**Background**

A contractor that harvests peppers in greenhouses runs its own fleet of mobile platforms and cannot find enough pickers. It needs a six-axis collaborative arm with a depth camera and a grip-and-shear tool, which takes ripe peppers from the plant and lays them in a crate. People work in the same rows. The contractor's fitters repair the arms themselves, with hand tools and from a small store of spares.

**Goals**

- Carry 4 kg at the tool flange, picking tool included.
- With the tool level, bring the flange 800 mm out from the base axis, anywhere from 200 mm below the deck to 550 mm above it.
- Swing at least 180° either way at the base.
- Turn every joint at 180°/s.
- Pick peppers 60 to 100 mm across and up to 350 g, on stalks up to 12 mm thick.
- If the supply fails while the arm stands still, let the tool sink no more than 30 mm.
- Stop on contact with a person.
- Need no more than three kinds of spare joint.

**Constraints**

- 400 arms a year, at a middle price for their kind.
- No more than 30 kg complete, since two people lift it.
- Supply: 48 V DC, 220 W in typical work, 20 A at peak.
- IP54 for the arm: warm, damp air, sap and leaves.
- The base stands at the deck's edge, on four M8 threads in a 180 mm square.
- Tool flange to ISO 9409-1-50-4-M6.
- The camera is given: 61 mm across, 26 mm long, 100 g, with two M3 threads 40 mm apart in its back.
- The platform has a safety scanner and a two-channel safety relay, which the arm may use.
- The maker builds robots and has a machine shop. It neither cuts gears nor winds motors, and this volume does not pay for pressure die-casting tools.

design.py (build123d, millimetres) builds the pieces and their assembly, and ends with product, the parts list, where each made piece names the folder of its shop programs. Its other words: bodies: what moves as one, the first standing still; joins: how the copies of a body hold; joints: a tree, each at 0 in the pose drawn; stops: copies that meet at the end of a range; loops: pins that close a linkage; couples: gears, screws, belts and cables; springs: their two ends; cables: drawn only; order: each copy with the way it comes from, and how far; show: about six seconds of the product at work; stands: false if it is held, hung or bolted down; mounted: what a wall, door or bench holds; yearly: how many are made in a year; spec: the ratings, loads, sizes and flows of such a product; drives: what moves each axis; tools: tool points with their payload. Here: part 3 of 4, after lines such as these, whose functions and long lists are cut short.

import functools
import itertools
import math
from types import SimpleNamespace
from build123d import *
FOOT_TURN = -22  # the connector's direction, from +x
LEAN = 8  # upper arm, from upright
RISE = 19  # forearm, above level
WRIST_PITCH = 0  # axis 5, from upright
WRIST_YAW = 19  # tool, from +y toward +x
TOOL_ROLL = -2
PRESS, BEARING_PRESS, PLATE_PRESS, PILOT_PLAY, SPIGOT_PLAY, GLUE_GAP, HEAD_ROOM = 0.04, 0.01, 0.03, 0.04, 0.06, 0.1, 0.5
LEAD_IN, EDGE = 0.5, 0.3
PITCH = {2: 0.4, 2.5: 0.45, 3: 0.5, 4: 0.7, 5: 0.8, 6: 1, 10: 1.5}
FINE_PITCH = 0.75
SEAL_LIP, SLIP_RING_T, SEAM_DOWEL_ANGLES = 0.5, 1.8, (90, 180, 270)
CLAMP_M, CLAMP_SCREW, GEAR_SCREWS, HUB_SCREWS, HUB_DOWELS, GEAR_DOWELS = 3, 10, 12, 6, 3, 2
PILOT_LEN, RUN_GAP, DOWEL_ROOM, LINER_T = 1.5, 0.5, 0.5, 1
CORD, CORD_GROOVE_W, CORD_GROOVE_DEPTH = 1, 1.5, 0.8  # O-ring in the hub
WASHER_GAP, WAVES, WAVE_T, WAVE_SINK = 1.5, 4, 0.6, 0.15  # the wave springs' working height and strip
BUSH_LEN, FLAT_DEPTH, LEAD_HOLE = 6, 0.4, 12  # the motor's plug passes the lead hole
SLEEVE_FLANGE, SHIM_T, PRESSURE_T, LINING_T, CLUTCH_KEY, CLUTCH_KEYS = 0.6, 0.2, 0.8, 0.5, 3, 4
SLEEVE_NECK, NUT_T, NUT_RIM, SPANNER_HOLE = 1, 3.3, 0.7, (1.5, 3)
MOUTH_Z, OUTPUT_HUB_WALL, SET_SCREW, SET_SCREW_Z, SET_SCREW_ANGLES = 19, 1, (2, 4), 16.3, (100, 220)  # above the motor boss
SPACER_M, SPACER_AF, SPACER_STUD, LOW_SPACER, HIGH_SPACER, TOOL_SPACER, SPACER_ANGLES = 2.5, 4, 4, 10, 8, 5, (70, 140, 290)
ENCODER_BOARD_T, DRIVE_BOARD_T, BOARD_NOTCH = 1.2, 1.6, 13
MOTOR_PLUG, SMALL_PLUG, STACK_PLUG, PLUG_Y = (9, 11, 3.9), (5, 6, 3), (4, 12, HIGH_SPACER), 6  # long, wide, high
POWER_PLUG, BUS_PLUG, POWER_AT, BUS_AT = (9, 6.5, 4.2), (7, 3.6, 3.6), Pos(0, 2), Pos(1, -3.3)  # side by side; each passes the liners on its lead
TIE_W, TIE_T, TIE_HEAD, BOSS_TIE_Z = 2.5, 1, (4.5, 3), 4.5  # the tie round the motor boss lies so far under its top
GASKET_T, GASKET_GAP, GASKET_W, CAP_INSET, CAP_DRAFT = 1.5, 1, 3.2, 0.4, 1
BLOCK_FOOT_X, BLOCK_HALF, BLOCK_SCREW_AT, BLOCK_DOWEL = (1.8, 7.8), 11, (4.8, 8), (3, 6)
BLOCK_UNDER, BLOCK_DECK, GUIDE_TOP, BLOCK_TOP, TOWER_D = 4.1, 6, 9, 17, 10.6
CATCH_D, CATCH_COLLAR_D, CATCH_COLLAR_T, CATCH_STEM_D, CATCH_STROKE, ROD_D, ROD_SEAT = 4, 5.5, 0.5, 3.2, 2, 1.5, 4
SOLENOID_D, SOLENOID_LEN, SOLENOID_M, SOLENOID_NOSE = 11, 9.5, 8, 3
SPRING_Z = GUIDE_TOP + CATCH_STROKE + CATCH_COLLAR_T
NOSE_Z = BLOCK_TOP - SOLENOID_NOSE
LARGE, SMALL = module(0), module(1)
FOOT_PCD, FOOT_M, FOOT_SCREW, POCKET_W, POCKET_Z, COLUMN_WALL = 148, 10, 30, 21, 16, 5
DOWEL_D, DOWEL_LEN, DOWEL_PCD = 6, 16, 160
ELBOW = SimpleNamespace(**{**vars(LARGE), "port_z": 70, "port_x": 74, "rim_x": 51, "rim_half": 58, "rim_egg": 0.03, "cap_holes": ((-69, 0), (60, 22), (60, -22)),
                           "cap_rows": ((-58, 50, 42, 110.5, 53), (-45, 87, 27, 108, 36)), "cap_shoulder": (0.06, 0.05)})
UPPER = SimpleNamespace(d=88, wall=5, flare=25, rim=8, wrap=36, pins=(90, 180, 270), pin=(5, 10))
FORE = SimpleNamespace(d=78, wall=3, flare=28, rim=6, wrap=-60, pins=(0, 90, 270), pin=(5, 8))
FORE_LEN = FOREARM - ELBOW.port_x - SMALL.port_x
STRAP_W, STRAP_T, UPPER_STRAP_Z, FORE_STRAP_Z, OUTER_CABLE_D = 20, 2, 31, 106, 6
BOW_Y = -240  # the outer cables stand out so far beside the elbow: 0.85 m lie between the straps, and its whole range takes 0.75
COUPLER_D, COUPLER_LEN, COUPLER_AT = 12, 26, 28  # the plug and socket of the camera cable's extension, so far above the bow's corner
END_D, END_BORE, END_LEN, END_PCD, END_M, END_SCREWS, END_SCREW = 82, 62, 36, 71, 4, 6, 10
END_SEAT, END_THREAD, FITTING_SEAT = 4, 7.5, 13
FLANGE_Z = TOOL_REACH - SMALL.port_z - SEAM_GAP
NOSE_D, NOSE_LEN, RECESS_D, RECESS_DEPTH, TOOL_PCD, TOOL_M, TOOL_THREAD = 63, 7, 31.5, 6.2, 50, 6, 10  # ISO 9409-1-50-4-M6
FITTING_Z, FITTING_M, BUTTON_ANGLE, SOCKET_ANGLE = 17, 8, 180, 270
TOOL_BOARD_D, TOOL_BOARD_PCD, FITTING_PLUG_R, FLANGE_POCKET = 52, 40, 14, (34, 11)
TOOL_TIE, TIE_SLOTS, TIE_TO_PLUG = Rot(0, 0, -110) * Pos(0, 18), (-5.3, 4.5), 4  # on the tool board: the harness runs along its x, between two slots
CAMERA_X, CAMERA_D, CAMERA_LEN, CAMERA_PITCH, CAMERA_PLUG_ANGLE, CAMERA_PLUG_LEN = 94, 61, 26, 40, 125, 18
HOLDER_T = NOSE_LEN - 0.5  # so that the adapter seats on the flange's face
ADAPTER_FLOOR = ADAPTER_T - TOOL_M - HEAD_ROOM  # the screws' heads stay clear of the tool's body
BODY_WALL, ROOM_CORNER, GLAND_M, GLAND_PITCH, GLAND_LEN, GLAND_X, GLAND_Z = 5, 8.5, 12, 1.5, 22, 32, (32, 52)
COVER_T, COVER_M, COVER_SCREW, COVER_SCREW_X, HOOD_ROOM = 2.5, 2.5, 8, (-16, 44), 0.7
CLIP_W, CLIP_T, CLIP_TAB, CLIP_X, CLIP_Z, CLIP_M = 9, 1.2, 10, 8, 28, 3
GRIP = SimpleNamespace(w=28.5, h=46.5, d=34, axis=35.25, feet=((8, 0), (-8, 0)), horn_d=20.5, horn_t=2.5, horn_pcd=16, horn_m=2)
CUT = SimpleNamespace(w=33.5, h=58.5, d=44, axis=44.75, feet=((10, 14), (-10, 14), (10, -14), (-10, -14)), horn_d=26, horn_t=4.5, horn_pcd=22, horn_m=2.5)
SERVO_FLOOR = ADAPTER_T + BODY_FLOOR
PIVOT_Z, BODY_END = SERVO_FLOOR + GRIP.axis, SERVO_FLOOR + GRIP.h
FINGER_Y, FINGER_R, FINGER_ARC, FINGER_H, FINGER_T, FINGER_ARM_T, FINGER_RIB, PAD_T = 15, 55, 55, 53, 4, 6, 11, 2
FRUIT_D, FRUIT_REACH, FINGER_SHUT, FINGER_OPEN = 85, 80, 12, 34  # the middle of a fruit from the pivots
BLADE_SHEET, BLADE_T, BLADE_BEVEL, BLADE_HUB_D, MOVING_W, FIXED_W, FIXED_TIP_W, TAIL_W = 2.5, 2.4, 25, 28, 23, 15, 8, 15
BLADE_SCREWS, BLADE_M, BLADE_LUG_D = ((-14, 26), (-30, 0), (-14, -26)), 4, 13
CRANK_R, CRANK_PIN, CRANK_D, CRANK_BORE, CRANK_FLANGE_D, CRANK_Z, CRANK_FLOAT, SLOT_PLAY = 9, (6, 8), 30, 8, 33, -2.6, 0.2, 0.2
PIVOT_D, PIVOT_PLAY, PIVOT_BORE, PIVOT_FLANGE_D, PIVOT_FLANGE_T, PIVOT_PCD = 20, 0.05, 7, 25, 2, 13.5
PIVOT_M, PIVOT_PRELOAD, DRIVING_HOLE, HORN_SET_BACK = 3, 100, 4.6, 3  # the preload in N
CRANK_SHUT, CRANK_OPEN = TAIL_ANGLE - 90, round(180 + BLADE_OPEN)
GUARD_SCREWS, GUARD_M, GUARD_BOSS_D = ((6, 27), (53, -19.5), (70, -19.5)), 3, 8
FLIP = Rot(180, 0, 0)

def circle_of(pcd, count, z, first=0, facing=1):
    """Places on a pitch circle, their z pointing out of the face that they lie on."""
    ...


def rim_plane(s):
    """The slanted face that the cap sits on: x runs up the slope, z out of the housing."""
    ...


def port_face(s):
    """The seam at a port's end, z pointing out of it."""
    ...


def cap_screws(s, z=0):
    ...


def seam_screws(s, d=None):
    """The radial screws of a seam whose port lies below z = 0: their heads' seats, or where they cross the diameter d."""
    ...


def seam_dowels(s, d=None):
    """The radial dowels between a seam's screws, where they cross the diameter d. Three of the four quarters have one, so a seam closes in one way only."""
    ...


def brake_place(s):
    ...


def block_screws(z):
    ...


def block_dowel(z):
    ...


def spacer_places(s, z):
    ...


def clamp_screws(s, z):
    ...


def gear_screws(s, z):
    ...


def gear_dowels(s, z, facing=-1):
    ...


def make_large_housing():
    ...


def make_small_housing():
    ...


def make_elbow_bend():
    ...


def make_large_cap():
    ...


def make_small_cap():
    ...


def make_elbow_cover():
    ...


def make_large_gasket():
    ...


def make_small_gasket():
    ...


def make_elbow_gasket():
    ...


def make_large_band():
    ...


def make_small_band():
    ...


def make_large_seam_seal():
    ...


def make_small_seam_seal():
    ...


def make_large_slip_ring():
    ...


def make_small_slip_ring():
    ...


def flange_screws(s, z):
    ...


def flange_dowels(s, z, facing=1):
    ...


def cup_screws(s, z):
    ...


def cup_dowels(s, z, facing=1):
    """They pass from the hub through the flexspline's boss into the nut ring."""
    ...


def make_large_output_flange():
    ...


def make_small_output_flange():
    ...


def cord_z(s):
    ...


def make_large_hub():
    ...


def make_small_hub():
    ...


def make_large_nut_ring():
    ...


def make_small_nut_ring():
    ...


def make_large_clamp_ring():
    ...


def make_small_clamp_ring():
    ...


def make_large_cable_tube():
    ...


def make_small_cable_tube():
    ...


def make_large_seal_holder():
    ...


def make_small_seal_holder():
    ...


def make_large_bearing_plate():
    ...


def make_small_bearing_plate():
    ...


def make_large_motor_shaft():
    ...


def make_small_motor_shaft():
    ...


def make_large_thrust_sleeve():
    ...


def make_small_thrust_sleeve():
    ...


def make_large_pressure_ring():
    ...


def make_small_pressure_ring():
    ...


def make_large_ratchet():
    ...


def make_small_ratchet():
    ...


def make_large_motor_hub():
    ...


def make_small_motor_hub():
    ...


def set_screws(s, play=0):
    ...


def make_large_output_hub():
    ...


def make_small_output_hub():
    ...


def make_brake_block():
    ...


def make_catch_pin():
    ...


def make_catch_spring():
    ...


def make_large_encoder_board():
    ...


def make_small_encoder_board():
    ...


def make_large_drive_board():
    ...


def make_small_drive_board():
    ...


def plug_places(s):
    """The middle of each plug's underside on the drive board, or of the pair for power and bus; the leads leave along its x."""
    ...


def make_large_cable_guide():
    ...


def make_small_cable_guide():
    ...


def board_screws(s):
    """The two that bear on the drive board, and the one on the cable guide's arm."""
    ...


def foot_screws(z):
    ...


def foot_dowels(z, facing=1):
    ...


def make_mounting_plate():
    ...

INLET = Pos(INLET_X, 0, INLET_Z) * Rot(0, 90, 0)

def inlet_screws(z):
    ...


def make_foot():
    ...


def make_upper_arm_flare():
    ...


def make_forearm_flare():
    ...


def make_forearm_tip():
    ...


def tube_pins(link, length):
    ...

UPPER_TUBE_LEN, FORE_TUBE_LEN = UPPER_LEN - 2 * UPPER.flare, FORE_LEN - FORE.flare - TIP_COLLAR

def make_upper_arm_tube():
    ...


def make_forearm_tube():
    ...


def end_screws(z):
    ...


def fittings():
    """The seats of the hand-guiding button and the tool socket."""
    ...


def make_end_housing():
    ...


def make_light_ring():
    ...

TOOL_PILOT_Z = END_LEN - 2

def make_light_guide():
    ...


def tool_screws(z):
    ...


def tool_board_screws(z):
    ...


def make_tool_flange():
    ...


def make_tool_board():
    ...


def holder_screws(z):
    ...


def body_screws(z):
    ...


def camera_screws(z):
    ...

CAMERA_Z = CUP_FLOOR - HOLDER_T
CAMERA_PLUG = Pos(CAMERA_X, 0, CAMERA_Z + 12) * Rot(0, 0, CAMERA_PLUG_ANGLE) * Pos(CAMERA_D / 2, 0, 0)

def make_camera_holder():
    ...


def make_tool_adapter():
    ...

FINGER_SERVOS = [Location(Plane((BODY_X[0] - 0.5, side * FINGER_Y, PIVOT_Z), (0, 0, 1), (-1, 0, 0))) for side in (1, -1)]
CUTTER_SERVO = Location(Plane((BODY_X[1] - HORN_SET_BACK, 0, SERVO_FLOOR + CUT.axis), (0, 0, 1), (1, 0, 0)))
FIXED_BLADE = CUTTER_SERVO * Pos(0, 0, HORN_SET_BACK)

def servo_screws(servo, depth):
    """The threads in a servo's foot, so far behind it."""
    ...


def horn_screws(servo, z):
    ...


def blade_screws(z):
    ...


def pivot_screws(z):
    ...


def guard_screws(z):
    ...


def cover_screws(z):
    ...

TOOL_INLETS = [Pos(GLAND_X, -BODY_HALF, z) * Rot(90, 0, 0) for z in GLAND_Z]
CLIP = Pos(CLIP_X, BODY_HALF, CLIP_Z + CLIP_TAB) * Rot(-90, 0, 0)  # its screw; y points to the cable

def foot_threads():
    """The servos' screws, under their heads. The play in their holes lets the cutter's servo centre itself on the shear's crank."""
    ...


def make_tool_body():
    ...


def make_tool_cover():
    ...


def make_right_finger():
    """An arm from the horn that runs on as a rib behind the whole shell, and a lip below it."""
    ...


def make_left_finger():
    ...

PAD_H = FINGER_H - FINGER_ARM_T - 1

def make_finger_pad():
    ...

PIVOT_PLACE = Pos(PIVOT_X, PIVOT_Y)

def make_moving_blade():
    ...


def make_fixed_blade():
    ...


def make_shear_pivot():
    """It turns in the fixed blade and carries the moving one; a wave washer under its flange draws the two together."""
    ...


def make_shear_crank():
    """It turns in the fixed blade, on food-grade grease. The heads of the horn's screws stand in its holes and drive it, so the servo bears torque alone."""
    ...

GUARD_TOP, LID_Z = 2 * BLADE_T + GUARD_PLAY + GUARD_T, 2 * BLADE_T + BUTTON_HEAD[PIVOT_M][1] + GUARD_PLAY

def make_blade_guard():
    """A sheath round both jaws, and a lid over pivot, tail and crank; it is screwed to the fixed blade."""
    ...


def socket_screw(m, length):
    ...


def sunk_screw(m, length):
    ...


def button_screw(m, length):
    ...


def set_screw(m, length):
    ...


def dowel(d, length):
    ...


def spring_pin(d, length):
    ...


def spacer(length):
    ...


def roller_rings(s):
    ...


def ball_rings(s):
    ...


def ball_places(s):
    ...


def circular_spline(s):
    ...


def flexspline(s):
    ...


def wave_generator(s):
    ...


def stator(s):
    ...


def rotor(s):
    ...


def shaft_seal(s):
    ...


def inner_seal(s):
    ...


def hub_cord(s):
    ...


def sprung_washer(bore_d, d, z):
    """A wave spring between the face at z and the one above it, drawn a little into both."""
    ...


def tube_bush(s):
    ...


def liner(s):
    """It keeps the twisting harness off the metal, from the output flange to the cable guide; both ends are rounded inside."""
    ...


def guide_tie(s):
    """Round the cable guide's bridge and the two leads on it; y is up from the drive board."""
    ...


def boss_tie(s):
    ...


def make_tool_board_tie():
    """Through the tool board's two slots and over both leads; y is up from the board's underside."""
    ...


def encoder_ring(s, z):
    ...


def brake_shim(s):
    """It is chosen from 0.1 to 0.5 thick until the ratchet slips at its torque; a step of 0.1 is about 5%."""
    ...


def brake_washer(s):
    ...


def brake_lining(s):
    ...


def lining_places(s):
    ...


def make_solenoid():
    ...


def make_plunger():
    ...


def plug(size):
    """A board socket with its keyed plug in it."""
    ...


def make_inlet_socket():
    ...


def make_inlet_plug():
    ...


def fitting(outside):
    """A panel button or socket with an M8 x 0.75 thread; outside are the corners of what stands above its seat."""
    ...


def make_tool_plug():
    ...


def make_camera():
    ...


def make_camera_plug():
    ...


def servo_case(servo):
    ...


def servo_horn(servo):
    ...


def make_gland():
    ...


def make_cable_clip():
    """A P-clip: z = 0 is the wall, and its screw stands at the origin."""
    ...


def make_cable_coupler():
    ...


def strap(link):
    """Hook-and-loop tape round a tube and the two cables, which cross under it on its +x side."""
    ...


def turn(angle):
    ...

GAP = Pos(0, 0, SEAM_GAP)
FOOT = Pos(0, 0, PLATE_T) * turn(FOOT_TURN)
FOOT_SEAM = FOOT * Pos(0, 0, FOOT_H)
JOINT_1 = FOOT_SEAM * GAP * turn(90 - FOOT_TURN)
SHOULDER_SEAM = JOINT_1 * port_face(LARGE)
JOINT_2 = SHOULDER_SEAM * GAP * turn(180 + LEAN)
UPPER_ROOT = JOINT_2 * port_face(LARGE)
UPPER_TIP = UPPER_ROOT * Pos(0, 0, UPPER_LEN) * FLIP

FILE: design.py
JOINT_3 = UPPER_TIP * port_face(LARGE).inverse()
ELBOW_SEAM = JOINT_3 * turn(-90 - RISE - LEAN) * GAP.inverse()
BEND = ELBOW_SEAM * FLIP
FORE_ROOT = BEND * port_face(ELBOW)
FORE_TIP = FORE_ROOT * Pos(0, 0, FORE_LEN) * FLIP
JOINT_4 = FORE_TIP * port_face(SMALL).inverse()
WRIST_1_SEAM = JOINT_4 * turn(270 - RISE - WRIST_PITCH) * GAP.inverse()
JOINT_5 = WRIST_1_SEAM * port_face(SMALL).inverse()
WRIST_2_SEAM = JOINT_5 * turn(180 + WRIST_YAW) * GAP.inverse()
JOINT_6 = WRIST_2_SEAM * port_face(SMALL).inverse()
END_SEAM = JOINT_6 * turn(180 + TOOL_ROLL) * GAP.inverse()
END = END_SEAM * FLIP
TOOL = END * Pos(0, 0, FLANGE_Z)

RIGHT_FINGER, LEFT_FINGER = TOOL * FINGER_SERVOS[0] * turn(-FINGER_SHUT), TOOL * FINGER_SERVOS[1] * turn(FINGER_SHUT)

LARGE_JOINTS, SMALL_JOINTS = (JOINT_1, JOINT_2, JOINT_3), (JOINT_4, JOINT_5, JOINT_6)
LARGE_SEAMS = (FOOT_SEAM, SHOULDER_SEAM, ELBOW_SEAM, UPPER_ROOT, UPPER_TIP, FORE_ROOT)  # the first three are the modules' outputs
SMALL_SEAMS = (WRIST_1_SEAM, WRIST_2_SEAM, END_SEAM, FORE_TIP)
LARGE_OUTPUTS, SMALL_OUTPUTS = ([seam * GAP for seam in seams[:3]] for seams in (LARGE_SEAMS, SMALL_SEAMS))


def cap_place(s, z=GASKET_GAP):
    return rim_plane(s).location * Pos(0, 0, z)


def each(frames, shape, places=(Location(),)):
    """A copy of the shape at each of the places, in each of the frames."""
    return [frame * place * shape for frame in frames for place in places]


def six(shape, places):
    """Copies of a piece that all six modules share; places gives them for a module's sizes."""
    return each(LARGE_JOINTS, shape, places(LARGE)) + each(SMALL_JOINTS, shape, places(SMALL))


UPPER_STRAP = UPPER_ROOT * Pos(0, 0, UPPER_STRAP_Z) * turn(-15)
FORE_STRAP = FORE_ROOT * Pos(0, 0, FORE_STRAP_Z) * turn(90)
UPPER_TUBE, FORE_TUBE = UPPER_ROOT * Pos(0, 0, UPPER.flare), FORE_ROOT * Pos(0, 0, FORE.flare)
TOOL_BOARD = END * Pos(0, 0, TOOL_PILOT_Z - TOOL_SPACER) * FLIP
UPRIGHT = Rot(0, -90, 0)
TOOL_POWER_PLUG, TOOL_BUS_PLUG = (TOOL_TIE * Pos(-TIE_TO_PLUG - POWER_PLUG[0] / 2, 0, DRIVE_BOARD_T) * place for place in (POWER_AT, BUS_AT))
FITTING_PLUGS = [turn(-angle) * Pos(FITTING_PLUG_R + SMALL_PLUG[2] / 2, 0, DRIVE_BOARD_T + SMALL_PLUG[0] / 2) * UPRIGHT for angle in (BUTTON_ANGLE, SOCKET_ANGLE)]
SERVOS = [TOOL * servo for servo in (*FINGER_SERVOS, CUTTER_SERVO)]
HORNS = [RIGHT_FINGER, LEFT_FINGER, TOOL * CUTTER_SERVO * turn(CRANK_SHUT)]
SHEAR = TOOL * FIXED_BLADE
PIVOT, CRANK = SHEAR * PIVOT_PLACE, SHEAR * turn(CRANK_SHUT)


def bow(k):
    """The corners of outer cable k between the two straps."""
    return [(52 + 5 * k, 106, 331 - 6 * k), (100 + 12 * k, 70, 363 - 17 * k), (208 + 11 * k, BOW_Y - 10 * k, 370 - 10 * k), (220 + 5 * k, BOW_Y + 45 - 10 * k, 510 + 10 * k),
            (210 - 4 * k, -37 - 10 * k, 590 + 8 * k), (213 - 6 * k, -37 - 2 * k, 645)]


COUPLER = Location(Plane(bow(0)[2], z_dir=Vector(bow(0)[3]) - Vector(bow(0)[2]))) * Pos(0, 0, COUPLER_AT)


def harness_plugs(s, place):
    return [plug_places(s)[end] * place for end in ("port", "tube")]


def seam_pins(s):
    return [place * FLIP for place in seam_dowels(s, s.rebate_d - 2 * EDGE)]


def flush_pins(link, length):
    return [place * Pos(0, 0, -0.1) * FLIP for place in tube_pins(link, length)]


if __name__ == "__main__":
    assembly = Compound(children=[
        turn(FOOT_TURN) * make_mounting_plate(),  # Mounting plate-1
        FOOT * make_foot(),  # Foot-1
        *each([FOOT], dowel(DOWEL_D, DOWEL_LEN), foot_dowels(-DOWEL_LEN / 2 - 1)),  # Foot dowel
        *each([FOOT], socket_screw(FOOT_M, FOOT_SCREW), foot_screws(POCKET_Z)),  # Foot screw
        FOOT * INLET * make_inlet_socket(),  # Inlet socket-1
        *each([FOOT], button_screw(3, 8), inlet_screws(3)),  # Inlet screw
        FOOT * INLET * make_inlet_plug(),  # Inlet plug-1
        *each(LARGE_JOINTS, make_large_housing()),  # Large housing
        *each(LARGE_JOINTS, stator(LARGE)),  # Large stator
        *each(LARGE_JOINTS, rotor(LARGE)),  # Large rotor
        *each(LARGE_JOINTS, make_large_motor_shaft()),  # Large motor shaft
        *each(LARGE_JOINTS, ball_rings(LARGE)[0], ball_places(LARGE)),  # Large bearing inner ring
        *each(LARGE_JOINTS, ball_rings(LARGE)[1], ball_places(LARGE)),  # Large bearing outer ring
        *each(LARGE_JOINTS, sprung_washer(LARGE.seal_d - 1, LARGE.ball_d + PRESS, LARGE.washer_z)),  # Large wave washer
        *each(LARGE_JOINTS, make_large_bearing_plate()),  # Large bearing plate
        *each(LARGE_JOINTS, shaft_seal(LARGE), [Pos(0, 0, LARGE.seal_z)]),  # Large shaft seal
        *each(LARGE_OUTPUTS, make_large_seal_holder()),  # Large seal holder
        *each(LARGE_OUTPUTS, inner_seal(LARGE), [Pos(0, 0, LARGE.inner_seal_z + LARGE.seal_w) * FLIP]),  # Large inner seal
        *each(LARGE_JOINTS, wave_generator(LARGE)),  # Large wave generator
        *each(LARGE_JOINTS, circular_spline(LARGE)),  # Large circular spline
        *each(LARGE_JOINTS, socket_screw(LARGE.gear_m, LARGE.gear_screw), gear_screws(LARGE, LARGE.gear_z)),  # Large gear screw
        *each(LARGE_JOINTS, spring_pin(*LARGE.gear_dowel), gear_dowels(LARGE, LARGE.gear_dowel_z, 1)),  # Large gear dowel
        *each(LARGE_OUTPUTS, spring_pin(*LARGE.cup_dowel), cup_dowels(LARGE, LARGE.cup_dowel_z)),  # Large flexspline dowel
        *each(LARGE_OUTPUTS, flexspline(LARGE)),  # Large flexspline
        *each(LARGE_OUTPUTS, socket_screw(LARGE.cup_m, LARGE.cup_screw), cup_screws(LARGE, 0)),  # Large flexspline screw
        *each(LARGE_OUTPUTS, make_large_nut_ring()),  # Large nut ring
        *each(LARGE_OUTPUTS, make_large_hub()),  # Large hub
        *each(LARGE_OUTPUTS, hub_cord(LARGE), [Pos(0, 0, cord_z(LARGE))]),  # Large O-ring
        *each(LARGE_OUTPUTS, make_large_cable_tube()),  # Large cable tube
        *each(LARGE_OUTPUTS, liner(LARGE)),  # Large liner
        *each(LARGE_OUTPUTS, roller_rings(LARGE)[0]),  # Large roller inner ring
        *each(LARGE_JOINTS, roller_rings(LARGE)[1]),  # Large roller outer ring
        *each(LARGE_JOINTS, make_large_clamp_ring()),  # Large clamp ring
        *each(LARGE_JOINTS, sunk_screw(CLAMP_M, CLAMP_SCREW), clamp_screws(LARGE, RUN_GAP)),  # Large clamp screw
        *each(LARGE_OUTPUTS, make_large_output_flange()),  # Large output flange
        *each(LARGE_OUTPUTS, socket_screw(LARGE.flange_m, LARGE.flange_screw), flange_screws(LARGE, LARGE.dish_z)),  # Large flange screw
        *each(LARGE_OUTPUTS, spring_pin(*LARGE.flange_dowel), flange_dowels(LARGE, LARGE.flange_dowel_z)),  # Large flange dowel
        *each(LARGE_OUTPUTS, make_large_slip_ring(), [GAP.inverse()]),  # Large slip ring
        *each(LARGE_JOINTS, tube_bush(LARGE)),  # Large tube bush
        *each(LARGE_JOINTS, make_large_thrust_sleeve()),  # Large thrust sleeve
        *each(LARGE_JOINTS, make_large_ratchet(), [Pos(0, 0, LARGE.ratchet_z)]),  # Large ratchet
        *each(LARGE_JOINTS, brake_lining(LARGE), lining_places(LARGE)),  # Large brake lining
        *each(LARGE_JOINTS, make_large_pressure_ring(), [Pos(0, 0, LARGE.pressure_z)]),  # Large pressure ring
        *each(LARGE_JOINTS, brake_shim(LARGE)),  # Large brake shim
        *each(LARGE_JOINTS, brake_washer(LARGE)),  # Large brake washer
        *each(LARGE_JOINTS, make_large_motor_hub()),  # Large motor hub
        *each(LARGE_JOINTS, encoder_ring(LARGE, LARGE.motor_ring_z)),  # Large motor encoder ring
        *each(LARGE_JOINTS, make_large_output_hub()),  # Large output hub
        *each(LARGE_OUTPUTS, encoder_ring(LARGE, LARGE.output_ring_z)),  # Large output encoder ring
        *each(LARGE_JOINTS, make_large_encoder_board(), [Pos(0, 0, LARGE.encoder_z)]),  # Large encoder board
        *each(LARGE_JOINTS, make_large_drive_board(), [Pos(0, 0, LARGE.drive_z)]),  # Large drive board
        *each(LARGE_JOINTS, make_large_cable_guide(), [Pos(0, 0, LARGE.plug_z)]),  # Large cable guide
        *each(LARGE_JOINTS, guide_tie(LARGE), [Pos(0, LARGE.tie_y, LARGE.plug_z) * Rot(90, 0, 0)]),  # Large guide tie
        *each(LARGE_JOINTS, boss_tie(LARGE), [Pos(0, 0, LARGE.boss_z - BOSS_TIE_Z)]),  # Large boss tie
        *each(LARGE_JOINTS, make_large_gasket(), [cap_place(LARGE, (GASKET_GAP - GASKET_T) / 2)]),  # Large gasket
        *each(LARGE_JOINTS, make_large_cap(), [cap_place(LARGE)]),  # Large cap
        *each(LARGE_JOINTS, button_screw(LARGE.cap_m, LARGE.cap_screw), cap_screws(LARGE, GASKET_GAP + LARGE.cap_seat)),  # Large cap screw
        *each(LARGE_SEAMS, socket_screw(LARGE.seam_m, LARGE.seam_screw), seam_screws(LARGE)),  # Large seam screw
        *each(LARGE_SEAMS, make_large_band()),  # Large band
        *each(LARGE_SEAMS, make_large_seam_seal()),  # Large seam seal
        *each(LARGE_SEAMS, spring_pin(*LARGE.seam_dowel), seam_pins(LARGE)),  # Large seam dowel
        *each(SMALL_JOINTS, make_small_housing()),  # Small housing
        *each(SMALL_JOINTS, stator(SMALL)),  # Small stator
        *each(SMALL_JOINTS, rotor(SMALL)),  # Small rotor
        *each(SMALL_JOINTS, make_small_motor_shaft()),  # Small motor shaft
        *each(SMALL_JOINTS, ball_rings(SMALL)[0], ball_places(SMALL)),  # Small bearing inner ring
        *each(SMALL_JOINTS, ball_rings(SMALL)[1], ball_places(SMALL)),  # Small bearing outer ring
        *each(SMALL_JOINTS, sprung_washer(SMALL.seal_d - 1, SMALL.ball_d + PRESS, SMALL.washer_z)),  # Small wave washer
        *each(SMALL_JOINTS, make_small_bearing_plate()),  # Small bearing plate
        *each(SMALL_JOINTS, shaft_seal(SMALL), [Pos(0, 0, SMALL.seal_z)]),  # Small shaft seal
        *each(SMALL_OUTPUTS, make_small_seal_holder()),  # Small seal holder
        *each(SMALL_OUTPUTS, inner_seal(SMALL), [Pos(0, 0, SMALL.inner_seal_z + SMALL.seal_w) * FLIP]),  # Small inner seal
        *each(SMALL_JOINTS, wave_generator(SMALL)),  # Small wave generator
        *each(SMALL_JOINTS, circular_spline(SMALL)),  # Small circular spline
        *each(SMALL_JOINTS, socket_screw(SMALL.gear_m, SMALL.gear_screw), gear_screws(SMALL, SMALL.gear_z)),  # Small gear screw
        *each(SMALL_JOINTS, spring_pin(*SMALL.gear_dowel), gear_dowels(SMALL, SMALL.gear_dowel_z, 1)),  # Small gear dowel
        *each(SMALL_OUTPUTS, spring_pin(*SMALL.cup_dowel), cup_dowels(SMALL, SMALL.cup_dowel_z)),  # Small flexspline dowel
        *each(SMALL_OUTPUTS, flexspline(SMALL)),  # Small flexspline
        *each(SMALL_OUTPUTS, socket_screw(SMALL.cup_m, SMALL.cup_screw), cup_screws(SMALL, 0)),  # Small flexspline screw
        *each(SMALL_OUTPUTS, make_small_nut_ring()),  # Small nut ring
        *each(SMALL_OUTPUTS, make_small_hub()),  # Small hub
        *each(SMALL_OUTPUTS, hub_cord(SMALL), [Pos(0, 0, cord_z(SMALL))]),  # Small O-ring
        *each(SMALL_OUTPUTS, make_small_cable_tube()),  # Small cable tube
        *each(SMALL_OUTPUTS, liner(SMALL)),  # Small liner
        *each(SMALL_OUTPUTS, roller_rings(SMALL)[0]),  # Small roller inner ring
        *each(SMALL_JOINTS, roller_rings(SMALL)[1]),  # Small roller outer ring
        *each(SMALL_JOINTS, make_small_clamp_ring()),  # Small clamp ring
        *each(SMALL_JOINTS, sunk_screw(CLAMP_M, CLAMP_SCREW), clamp_screws(SMALL, RUN_GAP)),  # Small clamp screw
        *each(SMALL_OUTPUTS, make_small_output_flange()),  # Small output flange
        *each(SMALL_OUTPUTS, socket_screw(SMALL.flange_m, SMALL.flange_screw), flange_screws(SMALL, SMALL.dish_z)),  # Small flange screw
        *each(SMALL_OUTPUTS, spring_pin(*SMALL.flange_dowel), flange_dowels(SMALL, SMALL.flange_dowel_z)),  # Small flange dowel
        *each(SMALL_OUTPUTS, make_small_slip_ring(), [GAP.inverse()]),  # Small slip ring
        *each(SMALL_JOINTS, tube_bush(SMALL)),  # Small tube bush
        *each(SMALL_JOINTS, make_small_thrust_sleeve()),  # Small thrust sleeve
        *each(SMALL_JOINTS, make_small_ratchet(), [Pos(0, 0, SMALL.ratchet_z)]),  # Small ratchet
        *each(SMALL_JOINTS, brake_lining(SMALL), lining_places(SMALL)),  # Small brake lining
        *each(SMALL_JOINTS, make_small_pressure_ring(), [Pos(0, 0, SMALL.pressure_z)]),  # Small pressure ring
        *each(SMALL_JOINTS, brake_shim(SMALL)),  # Small brake shim
        *each(SMALL_JOINTS, brake_washer(SMALL)),  # Small brake washer
        *each(SMALL_JOINTS, make_small_motor_hub()),  # Small motor hub
        *each(SMALL_JOINTS, encoder_ring(SMALL, SMALL.motor_ring_z)),  # Small motor encoder ring
        *each(SMALL_JOINTS, make_small_output_hub()),  # Small output hub
        *each(SMALL_OUTPUTS, encoder_ring(SMALL, SMALL.output_ring_z)),  # Small output encoder ring
        *each(SMALL_JOINTS, make_small_encoder_board(), [Pos(0, 0, SMALL.encoder_z)]),  # Small encoder board
        *each(SMALL_JOINTS, make_small_drive_board(), [Pos(0, 0, SMALL.drive_z)]),  # Small drive board
        *each(SMALL_JOINTS, make_small_cable_guide(), [Pos(0, 0, SMALL.plug_z)]),  # Small cable guide
        *each(SMALL_JOINTS, guide_tie(SMALL), [Pos(0, SMALL.tie_y, SMALL.plug_z) * Rot(90, 0, 0)]),  # Small guide tie
        *each(SMALL_JOINTS, boss_tie(SMALL), [Pos(0, 0, SMALL.boss_z - BOSS_TIE_Z)]),  # Small boss tie
        *each(SMALL_JOINTS, make_small_gasket(), [cap_place(SMALL, (GASKET_GAP - GASKET_T) / 2)]),  # Small gasket
        *each(SMALL_JOINTS, make_small_cap(), [cap_place(SMALL)]),  # Small cap
        *each(SMALL_JOINTS, button_screw(SMALL.cap_m, SMALL.cap_screw), cap_screws(SMALL, GASKET_GAP + SMALL.cap_seat)),  # Small cap screw
        *each(SMALL_SEAMS, socket_screw(SMALL.seam_m, SMALL.seam_screw), seam_screws(SMALL)),  # Small seam screw
        *each(SMALL_SEAMS, make_small_band()),  # Small band
        *each(SMALL_SEAMS, make_small_seam_seal()),  # Small seam seal
        *each(SMALL_SEAMS, spring_pin(*SMALL.seam_dowel), seam_pins(SMALL)),  # Small seam dowel
        *six(make_brake_block(), lambda s: [brake_place(s)]),  # Brake block
        *six(make_catch_pin(), lambda s: [brake_place(s)]),  # Catch pin
        *six(make_catch_spring(), lambda s: [brake_place(s) * Pos(0, 0, SPRING_Z)]),  # Catch spring
        *six(make_solenoid(), lambda s: [brake_place(s)]),  # Solenoid
        *six(make_plunger(), lambda s: [brake_place(s)]),  # Solenoid plunger
        *six(socket_screw(SPACER_M, BLOCK_DECK + SPACER_STUD), lambda s: [brake_place(s) * p for p in block_screws(BLOCK_DECK)]),  # Brake screw
        *six(dowel(*BLOCK_DOWEL), lambda s: [brake_place(s) * block_dowel(-BLOCK_DOWEL[1] / 2)]),  # Brake dowel
        *six(set_screw(*SET_SCREW), lambda s: set_screws(s, GLUE_GAP)),  # Set screw
        *six(spacer(LOW_SPACER), lambda s: spacer_places(s, s.boss_z)),  # Long spacer
        *six(spacer(HIGH_SPACER), lambda s: spacer_places(s, s.drive_z - HIGH_SPACER)),  # Short spacer
        *each([END], spacer(TOOL_SPACER), tool_board_screws(TOOL_PILOT_Z)),  # Tool board spacer
        *six(button_screw(SPACER_M, 8), lambda s: board_screws(s)[1]),  # Guide screw
        *six(button_screw(SPACER_M, 5), lambda s: board_screws(s)[0]),  # Board screw
        *each([END], button_screw(SPACER_M, 5), tool_board_screws(TOOL_PILOT_Z - TOOL_SPACER - DRIVE_BOARD_T)),  # Board screw
        *six(plug(POWER_PLUG), lambda s: harness_plugs(s, POWER_AT)),  # Harness connector
        TOOL_BOARD * TOOL_POWER_PLUG * plug(POWER_PLUG),  # Harness connector-13
        *six(plug(BUS_PLUG), lambda s: harness_plugs(s, BUS_AT)),  # Bus connector
        TOOL_BOARD * TOOL_BUS_PLUG * plug(BUS_PLUG),  # Bus connector-13
        *six(plug(MOTOR_PLUG), lambda s: [plug_places(s)["motor"]]),  # Motor connector
        *six(plug(SMALL_PLUG), lambda s: [plug_places(s)["brake"]]),  # Lead connector
        *each([TOOL_BOARD], plug(SMALL_PLUG), FITTING_PLUGS),  # Lead connector
        *six(plug(STACK_PLUG), lambda s: [plug_places(s)["stack"]]),  # Stacking connector
        *each([UPPER_ROOT, UPPER_TIP], make_upper_arm_flare()),  # Upper arm flare
        UPPER_TUBE * make_upper_arm_tube(),  # Upper arm tube-1
        *each([UPPER_TUBE], dowel(*UPPER.pin), flush_pins(UPPER, UPPER_TUBE_LEN)),  # Upper arm dowel
        UPPER_STRAP * strap(UPPER),  # Upper arm strap-1
        COUPLER * make_cable_coupler(),  # Cable coupler-1
        BEND * make_elbow_bend(),  # Elbow bend-1
        BEND * cap_place(ELBOW, (GASKET_GAP - GASKET_T) / 2) * make_elbow_gasket(),  # Elbow gasket-1
        BEND * cap_place(ELBOW) * make_elbow_cover(),  # Elbow cover-1
        *each([BEND], button_screw(ELBOW.cap_m, ELBOW.cap_screw), cap_screws(ELBOW, GASKET_GAP + ELBOW.cap_seat)),  # Large cap screw
        FORE_ROOT * make_forearm_flare(),  # Forearm flare-1
        FORE_TUBE * make_forearm_tube(),  # Forearm tube-1
        *each([FORE_TUBE], dowel(*FORE.pin), flush_pins(FORE, FORE_TUBE_LEN)),  # Forearm dowel
        FORE_TIP * make_forearm_tip(),  # Forearm tip-1
        FORE_STRAP * strap(FORE),  # Forearm strap-1
        END * make_end_housing(),  # End housing-1
        END * make_light_ring(),  # Light ring-1
        END * make_light_guide(),  # Light guide-1
        END * make_tool_flange(),  # Tool flange-1
        *each([END], socket_screw(END_M, END_SCREW), end_screws(END_LEN + END_SEAT)),  # End screw
        TOOL_BOARD * make_tool_board(),  # Tool board-1
        TOOL_BOARD * TOOL_TIE * Plane.YZ.location * make_tool_board_tie(),  # Tool board tie-1
        END * fittings()[0] * fitting([(7, 2), (7, 3.5, -1), (0, 3.5)]),  # Guiding button-1
        END * fittings()[1] * fitting([(8, 2), (8, 8), (0, 8)]),  # Tool socket-1
        END * fittings()[1] * make_tool_plug(),  # Tool plug-1
        TOOL * Pos(TOOL_PCD / 2, 0, -RECESS_DEPTH) * dowel(DOWEL_D, DOWEL_LEN),  # Tool dowel-1
        TOOL * make_tool_adapter(),  # Tool adapter-1
        *each([TOOL], socket_screw(TOOL_M, 12), tool_screws(ADAPTER_FLOOR)),  # Tool screw
        TOOL * make_camera_holder(),  # Camera holder-1
        *each([TOOL], sunk_screw(3, 12), holder_screws(-HOLDER_T)),  # Holder screw
        TOOL * Pos(CAMERA_X, 0, CAMERA_Z) * make_camera(),  # Depth camera-1
        *each([TOOL], sunk_screw(3, 8), camera_screws(-HOLDER_T)),  # Camera screw
        TOOL * CAMERA_PLUG * make_camera_plug(),  # Camera plug-1
        TOOL * make_tool_body(),  # Tool body-1
        *each([TOOL], socket_screw(4, 12), body_screws(SERVO_FLOOR)),  # Body screw
        *each([TOOL], make_gland(), TOOL_INLETS),  # Cable gland
        TOOL * CLIP * make_cable_clip(),  # Cable clip-1
        TOOL * CLIP * Pos(0, 0, 2 * CLIP_T) * button_screw(CLIP_M, 8),  # Clip screw-1
        TOOL * make_tool_cover(),  # Tool cover-1
        *each([TOOL], button_screw(COVER_M, COVER_SCREW), cover_screws(BODY_END + COVER_T)),  # Cover screw
        *each(SERVOS[:2], servo_case(GRIP)),  # Finger servo
        *each(HORNS[:2], servo_horn(GRIP)),  # Finger servo horn
        SERVOS[2] * servo_case(CUT),  # Cutter servo-1
        HORNS[2] * servo_horn(CUT),  # Cutter servo horn-1
        *each([TOOL], socket_screw(2.5, 6), foot_threads()),  # Servo screw
        RIGHT_FINGER * make_right_finger(),  # Right finger-1
        LEFT_FINGER * make_left_finger(),  # Left finger-1
        *each([RIGHT_FINGER * Pos(0, 0, -PAD_H / 2 - 1), LEFT_FINGER * Pos(0, 0, -PAD_H / 2 - 1) * FLIP], make_finger_pad()),  # Finger pad
        *each(HORNS[:2], socket_screw(GRIP.horn_m, 8), horn_screws(GRIP, FINGER_ARM_T)),  # Finger screw
        *each(HORNS[2:], socket_screw(CUT.horn_m, 4), horn_screws(CUT, 0)),  # Driving screw
        CRANK * make_shear_crank(),  # Shear crank-1
        CRANK * Pos(CRANK_R, 0, CRANK_Z) * dowel(CRANK_PIN[0] + BEARING_PRESS, CRANK_PIN[1]),  # Crank pin-1
        PIVOT * make_shear_pivot(),  # Shear pivot-1
        PIVOT * sprung_washer(PIVOT_D + 0.3, PIVOT_FLANGE_D, -WASHER_GAP),  # Shear washer-1
        PIVOT * Pos(0, 0, BLADE_T) * make_moving_blade(),  # Moving blade-1
        *each([PIVOT], button_screw(PIVOT_M, 6), pivot_screws(2 * BLADE_T)),  # Moving blade screw
        SHEAR * make_fixed_blade(),  # Fixed blade-1
        *each([SHEAR], button_screw(BLADE_M, 8), blade_screws(BLADE_T)),  # Fixed blade screw
        SHEAR * make_blade_guard(),  # Blade guard-1
        *each([SHEAR], button_screw(GUARD_M, 8), guard_screws(GUARD_TOP)),  # Guard screw
    ])


# ================================================================ the product
# Every screw and the motor hubs are set with threadlocker, which also seals the through threads in hubs and nut rings; the caps' screws have a nylon patch. Drawn plain
# The large flexsplines' screws are class 12.9, tightened to 18 N m
MODULES = [(LARGE, joint) for joint in LARGE_JOINTS] + [(SMALL, joint) for joint in SMALL_JOINTS]
SEAMS = [*LARGE_SEAMS[:3], *SMALL_SEAMS[:3]]
AXES = ("base", "shoulder", "elbow", "wrist 1", "wrist 2", "tool roll")
LINKS = ("foot", "turret", "upper arm", "forearm", "wrist link 1", "wrist link 2", "end module")
HOUSED_ON, OUTPUT_ON = (1, 2, 2, 3, 4, 5), (0, 1, 3, 4, 5, 6)  # the link that holds each module's housing, and the one on its flange
ELBOW_ANGLE = 90 - RISE - LEAN
# The travel is kept by the controller. A drive stores its count of whole turns at power-off, and its brake holds the joint until the next start
RANGES = ([-270, 270], [-180 - LEAN, 180 - LEAN], [-155 - ELBOW_ANGLE, 155 - ELBOW_ANGLE], [-180, 180], [-180, 180], [-270, 270])
# Name, range, servo, its copy, and rated and peak torque. A finger grips with 8.75 N at its lasting 0.7 N m.
# The cutter is held to 1.6 A. Its rated torque, less friction, gives 150 N at the stalk and 105 N at the blades' tips; a stalk of 14 takes an estimated 137 N.
STALK_FORCE = 137
TOOL_AXES = (("right finger", [0, FINGER_OPEN], GRIP, "Finger servo%s-1", 0.7, 3.3), ("left finger", [-FINGER_OPEN, 0], GRIP, "Finger servo%s-2", 0.7, 3.3),
             ("cutter", [0, CRANK_OPEN], CUT, "Cutter servo%s-1", 1.8, 6))


def at(frame, *point):
    return [round(v, 3) for v in (frame * Pos(*point)).position]


def way(frame, *direction):
    return [round(v, 6) for v in (frame * Pos(*direction)).position - frame.position]


def numbered(piece, k, count=1):
    """The kth set of so many copies of a piece."""
    return [f"{piece}-{k * count + n + 1}" for n in range(count)]


def of(k, *pieces):
    """The copies in module k; a piece is a name, or a name and how many. Pieces of its size are written small, shared ones with a capital."""
    pieces = [piece if isinstance(piece, tuple) else (piece, 1) for piece in pieces]
    sized = lambda name: name[0].islower() or name == "O-ring"
    return [copy for name, n in pieces for copy in (numbered(f"{MODULES[k][0].name} {name}", k % 3, n) if sized(name) else numbered(name, k, n))]


def seam(s, k):
    """The copies of a seam: its dowels, screws, seal and band."""
    counts = ("seam dowel", len(SEAM_DOWEL_ANGLES)), ("seam screw", s.seam_count), ("seam seal", 1), ("band", 1)
    return [numbered(f"{s.name} {name}", k, count) for name, count in counts]


def seam_copies(s, k):
    return sum(seam(s, k), [])

def made(folder, material, finish, **more):
    return {"folder": folder, "material": material, "finish": finish, **more}


def bought(name, finish, material, grams, **more):
    return {"bought": name, "finish": finish, "material": material, "grams": grams, **more}


def screw(standard, m, length, **more):
    return {"bought": f"{standard} M{m}x{length}", **more}


def coiled_pin(d, length):
    return bought(f"coiled spring pin ISO 8750 {d} x {length}", "blackened steel", "spring steel", round(0.004 * d * d * length, 1))


def thread(m, frame, depth, male=False, pitch=None):
    return {"male": male, "d": m, "pitch": pitch or PITCH[m], "from": at(frame, 0, 0, 0), "to": at(frame, 0, 0, -depth)}


def spacer_threads(length):
    return [thread(SPACER_M, Location(), SPACER_STUD, male=True), thread(SPACER_M, Pos(0, 0, length), 4.5)]


IVORY, GREY, SMOKE = "#e6e2d3 paint", "#5c5856 paint", "#4b4446 translucent plastic"
CAST, BAR = "aluminium A356", "aluminium 6061-T6"
TIE = f"heat-stabilised cable tie {TIE_W} x %g"


def module_pieces(s, gear, motor, roller, ball, grams):
    folder = s.name.lower()
    gear = f"strain wave reducer set {gear}, {s.ratio}:1, large bore"
    roller = f"crossed roller bearing {roller}, sealed, {s.roller_bore} x {s.roller_d} x {s.roller_w}"
    carrier, blackened = (s.carrier, "nickel" if s is LARGE else "aluminium"), "blackened steel" if s is LARGE else "aluminium"
    own = {"housing": (CAST, IVORY), "motor shaft": ("alloy steel 42CrMo4", "steel"), "bearing plate": (BAR, "aluminium"), "hub": (s.hub_metal, blackened),
           "nut ring": ("steel C45", "blackened steel"), "cable tube": ("stainless steel 303", "steel"), "clamp ring": (s.clamp, blackened), "output flange": carrier,
           "slip ring": ("acetal (POM)", "black plastic"), "thrust sleeve": ("phosphor bronze", "bronze"), "seal holder": (BAR, "aluminium"),
           "ratchet": ("stainless spring steel 301", "steel"), "pressure ring": ("stainless spring steel 301", "steel"), "cable guide": ("PA12", "white plastic"),
           "motor hub": ("stainless steel 303", "steel"), "output hub": (BAR, "aluminium"), "encoder board": ("FR4", "green plastic"), "drive board": ("FR4", "green plastic"),
           "cap": ("PC", SMOKE), "band": ("rubber NBR", "#e6e2d3 rubber"), "seam seal": ("rubber NBR", "black rubber"),
           "gasket": ("foam", "black rubber")}  # closed-cell EPDM
    pieces = {name: made(f"{folder}_{name.replace(' ', '_')}", *kind) for name, kind in own.items()}
    pieces["motor shaft"]["threads"] = [thread(s.shaft_d, Pos(0, 0, s.shaft_end), s.shaft_end - s.step_z + 1, male=True, pitch=FINE_PITCH)]
    pieces["motor hub"]["threads"] = [thread(s.shaft_d, Pos(0, 0, s.motor_ring_z), NUT_T, pitch=FINE_PITCH)]
    rating = f"%g N at {WASHER_GAP} high, %g N/mm"
    nonius = "magnetic nonius encoder ring %g x %g, 32 pole pairs, absolute" % s.ring
    pieces |= {
        "stator": bought(motor, "copper", "steel", grams["stator"]), "rotor": bought(motor, "steel", "steel", grams["rotor"]),
        "circular spline": bought(gear, "blackened steel", "steel", grams["spline"]), "flexspline": bought(gear, "steel", "steel", grams["cup"]),
        "wave generator": bought(gear, "steel", "steel", grams["wave"]),
        "roller inner ring": bought(roller, "steel", "steel", 0.4 * grams["roller"]), "roller outer ring": bought(roller, "steel", "steel", 0.6 * grams["roller"]),
        "bearing inner ring": {"bought": f"BEARING {ball}"}, "bearing outer ring": {"bought": f"BEARING {ball}"},
        "wave washer": bought(f"gap-type nested wave spring for bearing {ball}, {rating % s.bearing_spring}", "blackened steel", "spring steel", 1, flexible=True),
        "brake washer": bought(f"nested wave spring for a shaft of {s.neck_d}, {rating % s.brake_spring}", "steel", "stainless spring steel 301", grams["spring"], flexible=True),
        "brake shim": bought(f"precision shim ring {s.neck_d + 0.2:g} x {s.spring_d:g} x {SHIM_T}, from a set in steps of 0.1", "steel", "stainless steel 304", grams["shim"]),
        "brake lining": bought(f"friction washer {s.neck_d + 0.2:g} x {s.lining_d:g} x {LINING_T}, aramid and resin, dry friction 0.4", "#6a5638 plastic", "phenolic laminate", 0.3),
        "shaft seal": bought(f"radial shaft seal {s.shaft_d} x {s.seal_d} x {s.seal_w}", "black rubber", "rubber NBR", 2),
        "inner seal": bought(f"radial shaft seal {s.nose_d} x {s.inner_seal_d} x {s.seal_w}", "black rubber", "rubber NBR", 1.5),
        "guide tie": bought(TIE % 100, "black plastic", "PA6", 0.2), "boss tie": bought(TIE % (100 * math.ceil(s.boss_d / 25)), "black plastic", "PA6", 0.7),
        "O-ring": {"bought": f"ORING {s.roller_bore - 2 * CORD_GROOVE_DEPTH:g}x{CORD}"},
        "tube bush": bought(f"high-speed polymer plain bush {s.tube_d} x {s.bush_d} x {BUSH_LEN}, 5 m/s", "#d9c98a plastic", "PA6", 0.5),
        "liner": bought(f"nylon tube {s.tube_bore} x {s.tube_bore - 2 * LINER_T}, cut to length and deburred", "white plastic", "PA12", grams["liner"]),
        "gear dowel": coiled_pin(*s.gear_dowel), "flexspline dowel": coiled_pin(*s.cup_dowel), "flange dowel": coiled_pin(*s.flange_dowel), "seam dowel": coiled_pin(*s.seam_dowel),
        "motor encoder ring": bought(f"{nonius}, for the motor", "#3a302a plastic", "ferrite", grams["ring"]),
        "output encoder ring": bought(f"{nonius}, for the output", "#3a302a plastic", "ferrite", grams["ring"]),
        "gear screw": screw("ISO4762", s.gear_m, s.gear_screw), "flexspline screw": screw("ISO4762", s.cup_m, s.cup_screw),
        "clamp screw": screw("ISO10642", CLAMP_M, CLAMP_SCREW), "flange screw": screw("ISO4762", s.flange_m, s.flange_screw),
        "cap screw": screw("ISO7380", s.cap_m, s.cap_screw), "seam screw": screw("ISO4762", s.seam_m, s.seam_screw)}
    return {f"{s.name} {name}": piece for name, piece in pieces.items()}


def servo_pieces(name, servo, unit, grams, horn_grams):
    return {name: bought(unit, "black plastic", "aluminium", grams, threads=[thread(2.5, place, 4.5) for place in servo_screws(servo, 0)]),
            f"{name} horn": bought(unit, "aluminium", "aluminium", horn_grams, threads=[thread(servo.horn_m, place, servo.horn_t) for place in horn_screws(servo, 0)])}


SOLENOID = f"tubular pull solenoid 11 x 12.5, 12 V 1 W steady, 48 V for 50 ms, stroke {CATCH_STROKE}, flying leads of 45"
FINGER_UNIT, CUTTER_UNIT = "smart servo 24 V, 3.3 N m at 0.7 A stall, RS-485", "smart servo 24 V, 9.2 N m at 2.4 A stall, RS-485"
INLET_UNIT = "rectangular connector size 3A, 4 + 4 poles, 48 V 40 A, keyed, socket with locking lever and lead clamp, and plug"
TOOL_UNIT = "M8 connector, 4 poles, 24 V 3 A, keyed, panel socket and angled plug"
SOLENOID_THREAD = [thread(SOLENOID_M, Pos(0, 0, BLOCK_TOP), SOLENOID_NOSE, male=True, pitch=FINE_PITCH)]
FITTING_THREAD = [thread(FITTING_M, Location(), 7, male=True, pitch=FINE_PITCH)]
pieces = {
    "Mounting plate": made("mounting_plate", BAR, IVORY), "Foot": made("foot", CAST, IVORY),
    "Foot dowel": {"bought": f"ISO2338 {DOWEL_D}x{DOWEL_LEN}"}, "Foot screw": screw("ISO4762", FOOT_M, FOOT_SCREW), "Inlet screw": screw("ISO7380", 3, 8),
    "Inlet socket": bought(INLET_UNIT, "#77786f paint", "zinc", 40), "Inlet plug": bought(INLET_UNIT, "#55564c paint", "zinc", 70),
    **module_pieces(LARGE, "size 25, high-torque series CSG", "frameless brushless servo motor 68 x 36, 48 V, 1.67 N m at 13 A, 4.3 N m peak, 3600 rpm", "RB7013", 6805,
                    dict(stator=395, rotor=194, spline=180, cup=85, wave=130, roller=350, ring=3.5, liner=4.5, spring=1.4, shim=0.5)),
    **module_pieces(SMALL, "size 17", "frameless brushless servo motor 48 x 20, 48 V, 0.56 N m at 4.5 A, 1.6 N m peak", "RA5008", 6803,
                    dict(stator=125, rotor=38, spline=62, cup=34, wave=45, roller=85, ring=2.8, liner=2.3, spring=0.5, shim=0.2)),
    "Brake block": made("brake_block", "aluminium 7075-T6", "aluminium"), "Catch pin": made("catch_pin", "tool steel O1", "steel"), "Catch spring": made("catch_spring", "spring steel", "steel"),
    "Solenoid": bought(SOLENOID, "zinc steel", "steel", 5, threads=SOLENOID_THREAD), "Solenoid plunger": bought(SOLENOID, "steel", "steel", 1),
    "Brake screw": screw("ISO4762", SPACER_M, BLOCK_DECK + SPACER_STUD), "Board screw": screw("ISO7380", SPACER_M, 5), "Guide screw": screw("ISO7380", SPACER_M, 8),
    "Brake dowel": {"bought": "ISO2338 %gx%g" % BLOCK_DOWEL}, "Set screw": screw("ISO4026", *SET_SCREW),
    "Long spacer": bought(f"hexagon spacer M2.5 x {LOW_SPACER}, male-female", "brass", "brass", 1.2, threads=spacer_threads(LOW_SPACER)),
    "Short spacer": bought(f"hexagon spacer M2.5 x {HIGH_SPACER}, male-female", "brass", "brass", 1, threads=spacer_threads(HIGH_SPACER)),
    "Tool board spacer": bought(f"hexagon spacer M2.5 x {TOOL_SPACER}, male-female", "brass", "brass", 0.6, threads=spacer_threads(TOOL_SPACER)),
    "Harness connector": bought("keyed board socket with slim latching plug, 2 poles 20 A", "#e0b020 plastic", "PA6", 1.2),
    "Bus connector": bought("keyed board socket with slim latching plug, 2 poles 1 A", "white plastic", "PA6", 0.3),
    "Motor connector": bought("keyed board socket with plug, 3 poles 20 A", "#e0b020 plastic", "PA6", 2),
    "Lead connector": bought("keyed board socket with plug, 2 poles 2 A", "white plastic", "PA6", 0.3),
    "Stacking connector": bought(f"keyed board-to-board connector, 8 poles, {HIGH_SPACER} high", "black plastic", "PA6", 0.9),
    "Upper arm flare": made("upper_arm_flare", BAR, GREY), "Upper arm tube": made("upper_arm_tube", BAR, GREY),
    "Elbow bend": made("elbow_bend", CAST, IVORY), "Elbow gasket": made("elbow_gasket", "foam", "black rubber"), "Elbow cover": made("elbow_cover", "PC", "#4a4a4d plastic"),
    "Forearm flare": made("forearm_flare", BAR, GREY), "Forearm tube": made("forearm_tube", BAR, GREY), "Forearm tip": made("forearm_tip", BAR, GREY),
    "Upper arm dowel": {"bought": "ISO2338 %gx%g" % UPPER.pin, "finish": GREY}, "Forearm dowel": {"bought": "ISO2338 %gx%g" % FORE.pin, "finish": GREY},  # painted over
    "Upper arm strap": bought("hook-and-loop cable strap 20 x 350", "black fabric", "fabric", 5), "Forearm strap": bought("hook-and-loop cable strap 20 x 300", "black fabric", "fabric", 4),
    "Cable coupler": bought("USB 3 extension plug and socket, moulded on their cables", "#8fb4c4 plastic", "PVC", 6),
    "End housing": made("end_housing", BAR, IVORY), "Light ring": made("light_ring", "acrylic", "white translucent plastic"), "Light guide": made("light_guide", "acrylic", "clear"),
    "Tool flange": made("tool_flange", BAR, "aluminium"),
    "End screw": screw("ISO4762", END_M, END_SCREW), "Tool board": made("tool_board", "FR4", "green plastic"), "Tool board tie": bought(TIE % 100, "black plastic", "PA6", 0.2),
    "Guiding button": bought("sealed push button M8, 24 V 0.1 A", "black plastic", "brass", 4, threads=FITTING_THREAD),
    "Tool socket": bought(TOOL_UNIT, "nickel", "brass", 6, threads=[*FITTING_THREAD, thread(8, Pos(0, 0, 8), 6, male=True, pitch=1)]),
    "Tool plug": bought(TOOL_UNIT, "black plastic", "TPU", 6, threads=[thread(8, Pos(0, 0, 8), 5, pitch=1)]),
    "Tool dowel": {"bought": f"ISO2338 {DOWEL_D}x{DOWEL_LEN}"}, "Tool adapter": made("tool_adapter", BAR, "#2a2526 paint"), "Tool screw": screw("ISO4762", TOOL_M, 12),
    "Camera holder": made("camera_holder", "acetal (POM)", "white plastic"), "Holder screw": screw("ISO10642", 3, 12), "Camera screw": screw("ISO10642", 3, 8, finish="steel"),
    "Depth camera": bought("lidar depth and colour camera 61 x 26, USB 5 V 3.5 W", "black plastic", "aluminium", 100,
                           threads=[thread(3, place, 5.5) for place in circle_of(CAMERA_PITCH, 2, 0, facing=-1)]),
    "Camera plug": bought("USB-C plug, moulded on its cable", "black plastic", "PVC", 3),
    "Tool body": made("tool_body", BAR, "#2a2526 paint"), "Body screw": screw("ISO4762", 4, 12),
    "Cable gland": {"bought": f"GLAND M{GLAND_M}", "finish": "black plastic"}, "Cable clip": bought("P-clip for a cable of 6", "black plastic", "PA6", 0.5), "Clip screw": screw("ISO7380", CLIP_M, 8),
    "Tool cover": made("tool_cover", "PA12", "#2a2526 plastic"), "Cover screw": screw("ISO7380", COVER_M, COVER_SCREW),
    **servo_pieces("Finger servo", GRIP, FINGER_UNIT, 78, 4), **servo_pieces("Cutter servo", CUT, CUTTER_UNIT, 158, 7),
    "Servo screw": screw("ISO4762", 2.5, 6), "Finger screw": screw("ISO4762", GRIP.horn_m, 8), "Driving screw": screw("ISO4762", CUT.horn_m, 4),
    "Right finger": made("right_finger", "PA12", "#2a2526 plastic"), "Left finger": made("left_finger", "PA12", "#2a2526 plastic"),
    "Finger pad": made("finger_pad", "rubber EPDM", "#6b6040 rubber"),
    "Moving blade": made("moving_blade", "stainless steel 420", "steel"), "Fixed blade": made("fixed_blade", "stainless steel 420", "steel"),
    "Fixed blade screw": screw("ISO7380", BLADE_M, 8), "Moving blade screw": screw("ISO7380", PIVOT_M, 6), "Shear pivot": made("shear_pivot", "phosphor bronze", "bronze"),
    "Shear crank": made("shear_crank", "phosphor bronze", "bronze"), "Crank pin": bought("hardened stainless roller DIN 5402 %g x %g" % CRANK_PIN, "steel", "stainless steel 420", 1.8),
    "Shear washer": bought(f"stainless wave spring washer for a shaft of {PIVOT_D}, {PIVOT_PRELOAD} N at {WASHER_GAP} high", "steel", "stainless spring steel 301", 1, flexible=True),
    "Blade guard": made("blade_guard", "PA12", "#2a2526 plastic"), "Guard screw": screw("ISO7380", GUARD_M, 8),
}

bodies = {link: [] for link in LINKS}
joints, couples, drives, joins, stops, springs = [], [], [], [], [], []
for k, (s, frame) in enumerate(MODULES):
    name, link, spin, slip, catch = AXES[k], LINKS[HOUSED_ON[k]], f"{AXES[k]} rotor", f"{AXES[k]} ratchet", f"{AXES[k]} brake"
    bodies[link] += of(k, "housing", "stator", ("bearing outer ring", 2), "wave washer", "bearing plate", "shaft seal", "circular spline", ("gear screw", GEAR_SCREWS),
                       ("gear dowel", GEAR_DOWELS), "roller outer ring", "clamp ring", ("clamp screw", s.clamp_count), "encoder board", "drive board", "gasket", "cap", ("cap screw", 3), "Brake block",
                       "Catch spring", "Solenoid", ("Brake screw", 2), "Brake dowel", ("Long spacer", 3), ("Short spacer", 3), ("Board screw", 2), ("Harness connector", 2),
                       ("Bus connector", 2), "Motor connector", "Lead connector", "Stacking connector", "cable guide", "Guide screw", "guide tie", "boss tie")
    bodies[LINKS[OUTPUT_ON[k]]] += of(k, "flexspline", ("flexspline screw", HUB_SCREWS), ("flexspline dowel", HUB_DOWELS), "nut ring", "hub", "O-ring", "cable tube", "roller inner ring",
                                      "output flange", ("flange screw", HUB_SCREWS), ("flange dowel", HUB_DOWELS), "liner", "slip ring", "output hub", ("Set screw", 2),
                                      "output encoder ring", "seal holder", "inner seal") + seam_copies(s, k % 3)
    bodies[spin] = of(k, "motor shaft", "rotor", ("bearing inner ring", 2), "wave generator", "tube bush", "thrust sleeve", "brake shim", "brake washer", "pressure ring",
                      ("brake lining", 2), "motor hub", "motor encoder ring")
    bodies[slip] = of(k, "ratchet")
    bodies[catch] = of(k, "Catch pin", "Solenoid plunger")
    line, brake = {"at": at(frame, 0, 0, s.roller_z), "axis": way(frame, 0, 0, 1)}, frame * brake_place(s)
    joints += [{"name": name, "type": "hinge", "on": LINKS[k], "moves": LINKS[k + 1], **line, "range": RANGES[k]},
               {"name": spin, "type": "hinge", "on": link, "moves": spin, **line},
               {"name": slip, "type": "hinge", "on": spin, "moves": slip, **line, "holds_by": of(k, ("brake lining", 2), "ratchet")[1:]},
               {"name": catch, "type": "slide", "on": link, "moves": catch, "at": at(brake, 0, 0, BLOCK_DECK), "axis": way(frame, 0, 0, -1), "range": [0, CATCH_STROKE]}]
    # The ratchet is shimmed to slip at 1.8 N m (axes 1 to 3) or 0.6 N m, within 0.1 or 0.05: it holds the loaded arm, and slips under the gear's momentary limit.
    couples.append({"follows": spin, "drive": name, "ratio": s.ratio if HOUSED_ON[k] > k else -s.ratio, "between": of(k, "wave generator", "flexspline"), "unit": True})
    drives += [{"joint": name, "by": of(k, "stator", "rotor"), "rated": s.rated, "peak": s.peak, "speed": s.speed, "brake": True},
               {"joint": catch, "by": of(k, "Solenoid", "Solenoid plunger"), "rated": 0.5, "peak": 0.8, "speed": 150}]
    stops += [{"joint": catch, "at": 0, "between": of(k, "Catch pin", "Solenoid")}, {"joint": catch, "at": CATCH_STROKE, "between": of(k, "Catch pin", "Brake block")}]
    springs.append({"copy": of(k, "Catch spring")[0], "from": [catch, at(brake, 0, 0, SPRING_Z)], "to": [link, at(brake, 0, 0, NOSE_Z)]})
    # Glue is retaining compound, or epoxy on rings and liner. The wave washer only clings in its bore by its own spring
    joins += [[*of(k, a, b), how] for a, b, how in (
        ("stator", "housing", "glue"), ("wave washer", "bearing plate", "press"), ("rotor", "motor shaft", "glue"), ("wave generator", "motor shaft", "press"), ("shaft seal", "bearing plate", "press"),
        ("bearing plate", "housing", "press"), ("inner seal", "seal holder", "press"), ("seal holder", "cable tube", "glue"), ("guide tie", "cable guide", "tie"), ("boss tie", "housing", "tie"),
        ("tube bush", "motor shaft", "press"), ("motor encoder ring", "motor hub", "glue"), ("cable tube", "nut ring", "glue"), ("liner", "cable tube", "glue"),
        ("output encoder ring", "output hub", "glue"), ("Catch pin", "Solenoid plunger", "glue"),
        ("Motor connector", "drive board", "solder"), ("Lead connector", "drive board", "solder"), ("Stacking connector", "encoder board", "solder"))]
    joins += [[pin, *of(k, seat), "press"] for pins, seats in ((("flexspline dowel", HUB_DOWELS), ("nut ring", "flexspline", "hub")), (("flange dowel", HUB_DOWELS), ("hub", "output flange")),
                                                               (("gear dowel", GEAR_DOWELS), ("housing", "circular spline"))) for pin in of(k, pins) for seat in seats]
    joins += [[inner, *of(k, "motor shaft"), "press"] for inner in of(k, ("bearing inner ring", 2))]
    joins += [[connector, *of(k, "drive board"), "solder"] for connector in of(k, ("Harness connector", 2), ("Bus connector", 2))]

TOOL_PLUGS = ["Harness connector-13", "Bus connector-13", "Lead connector-7", "Lead connector-8"]
TOOL_BOARD_SCREWS = numbered("Board screw", 4, 3)
SEAM_SIDES = ((LARGE, (("Foot-1", "Large output flange-1"), ("Large housing-1", "Large output flange-2"), ("Elbow bend-1", "Large output flange-3"),
                       ("Large housing-2", "Upper arm flare-1"), ("Large housing-3", "Upper arm flare-2"), ("Elbow bend-1", "Forearm flare-1"))),
              (SMALL, (("Small housing-2", "Small output flange-1"), ("Small housing-3", "Small output flange-2"), ("End housing-1", "Small output flange-3"), ("Small housing-1", "Forearm tip-1"))))
joins += [[pin, side, "press"] for s, seams in SEAM_SIDES for k, sides in enumerate(seams) for pin in seam(s, k)[0] for side in sides]
bodies["upper arm"] += ["Upper arm flare-1", "Upper arm flare-2", "Upper arm tube-1", *numbered("Upper arm dowel", 0, 6), "Upper arm strap-1", "Cable coupler-1",
                        *seam_copies(LARGE, 3), *seam_copies(LARGE, 4)]
bodies["forearm"] += ["Elbow bend-1", "Elbow gasket-1", "Elbow cover-1", *numbered("Large cap screw", 3, 3), "Forearm flare-1", "Forearm tube-1", "Forearm tip-1",
                      *numbered("Forearm dowel", 0, 6), "Forearm strap-1", *seam_copies(LARGE, 5), *seam_copies(SMALL, 3)]
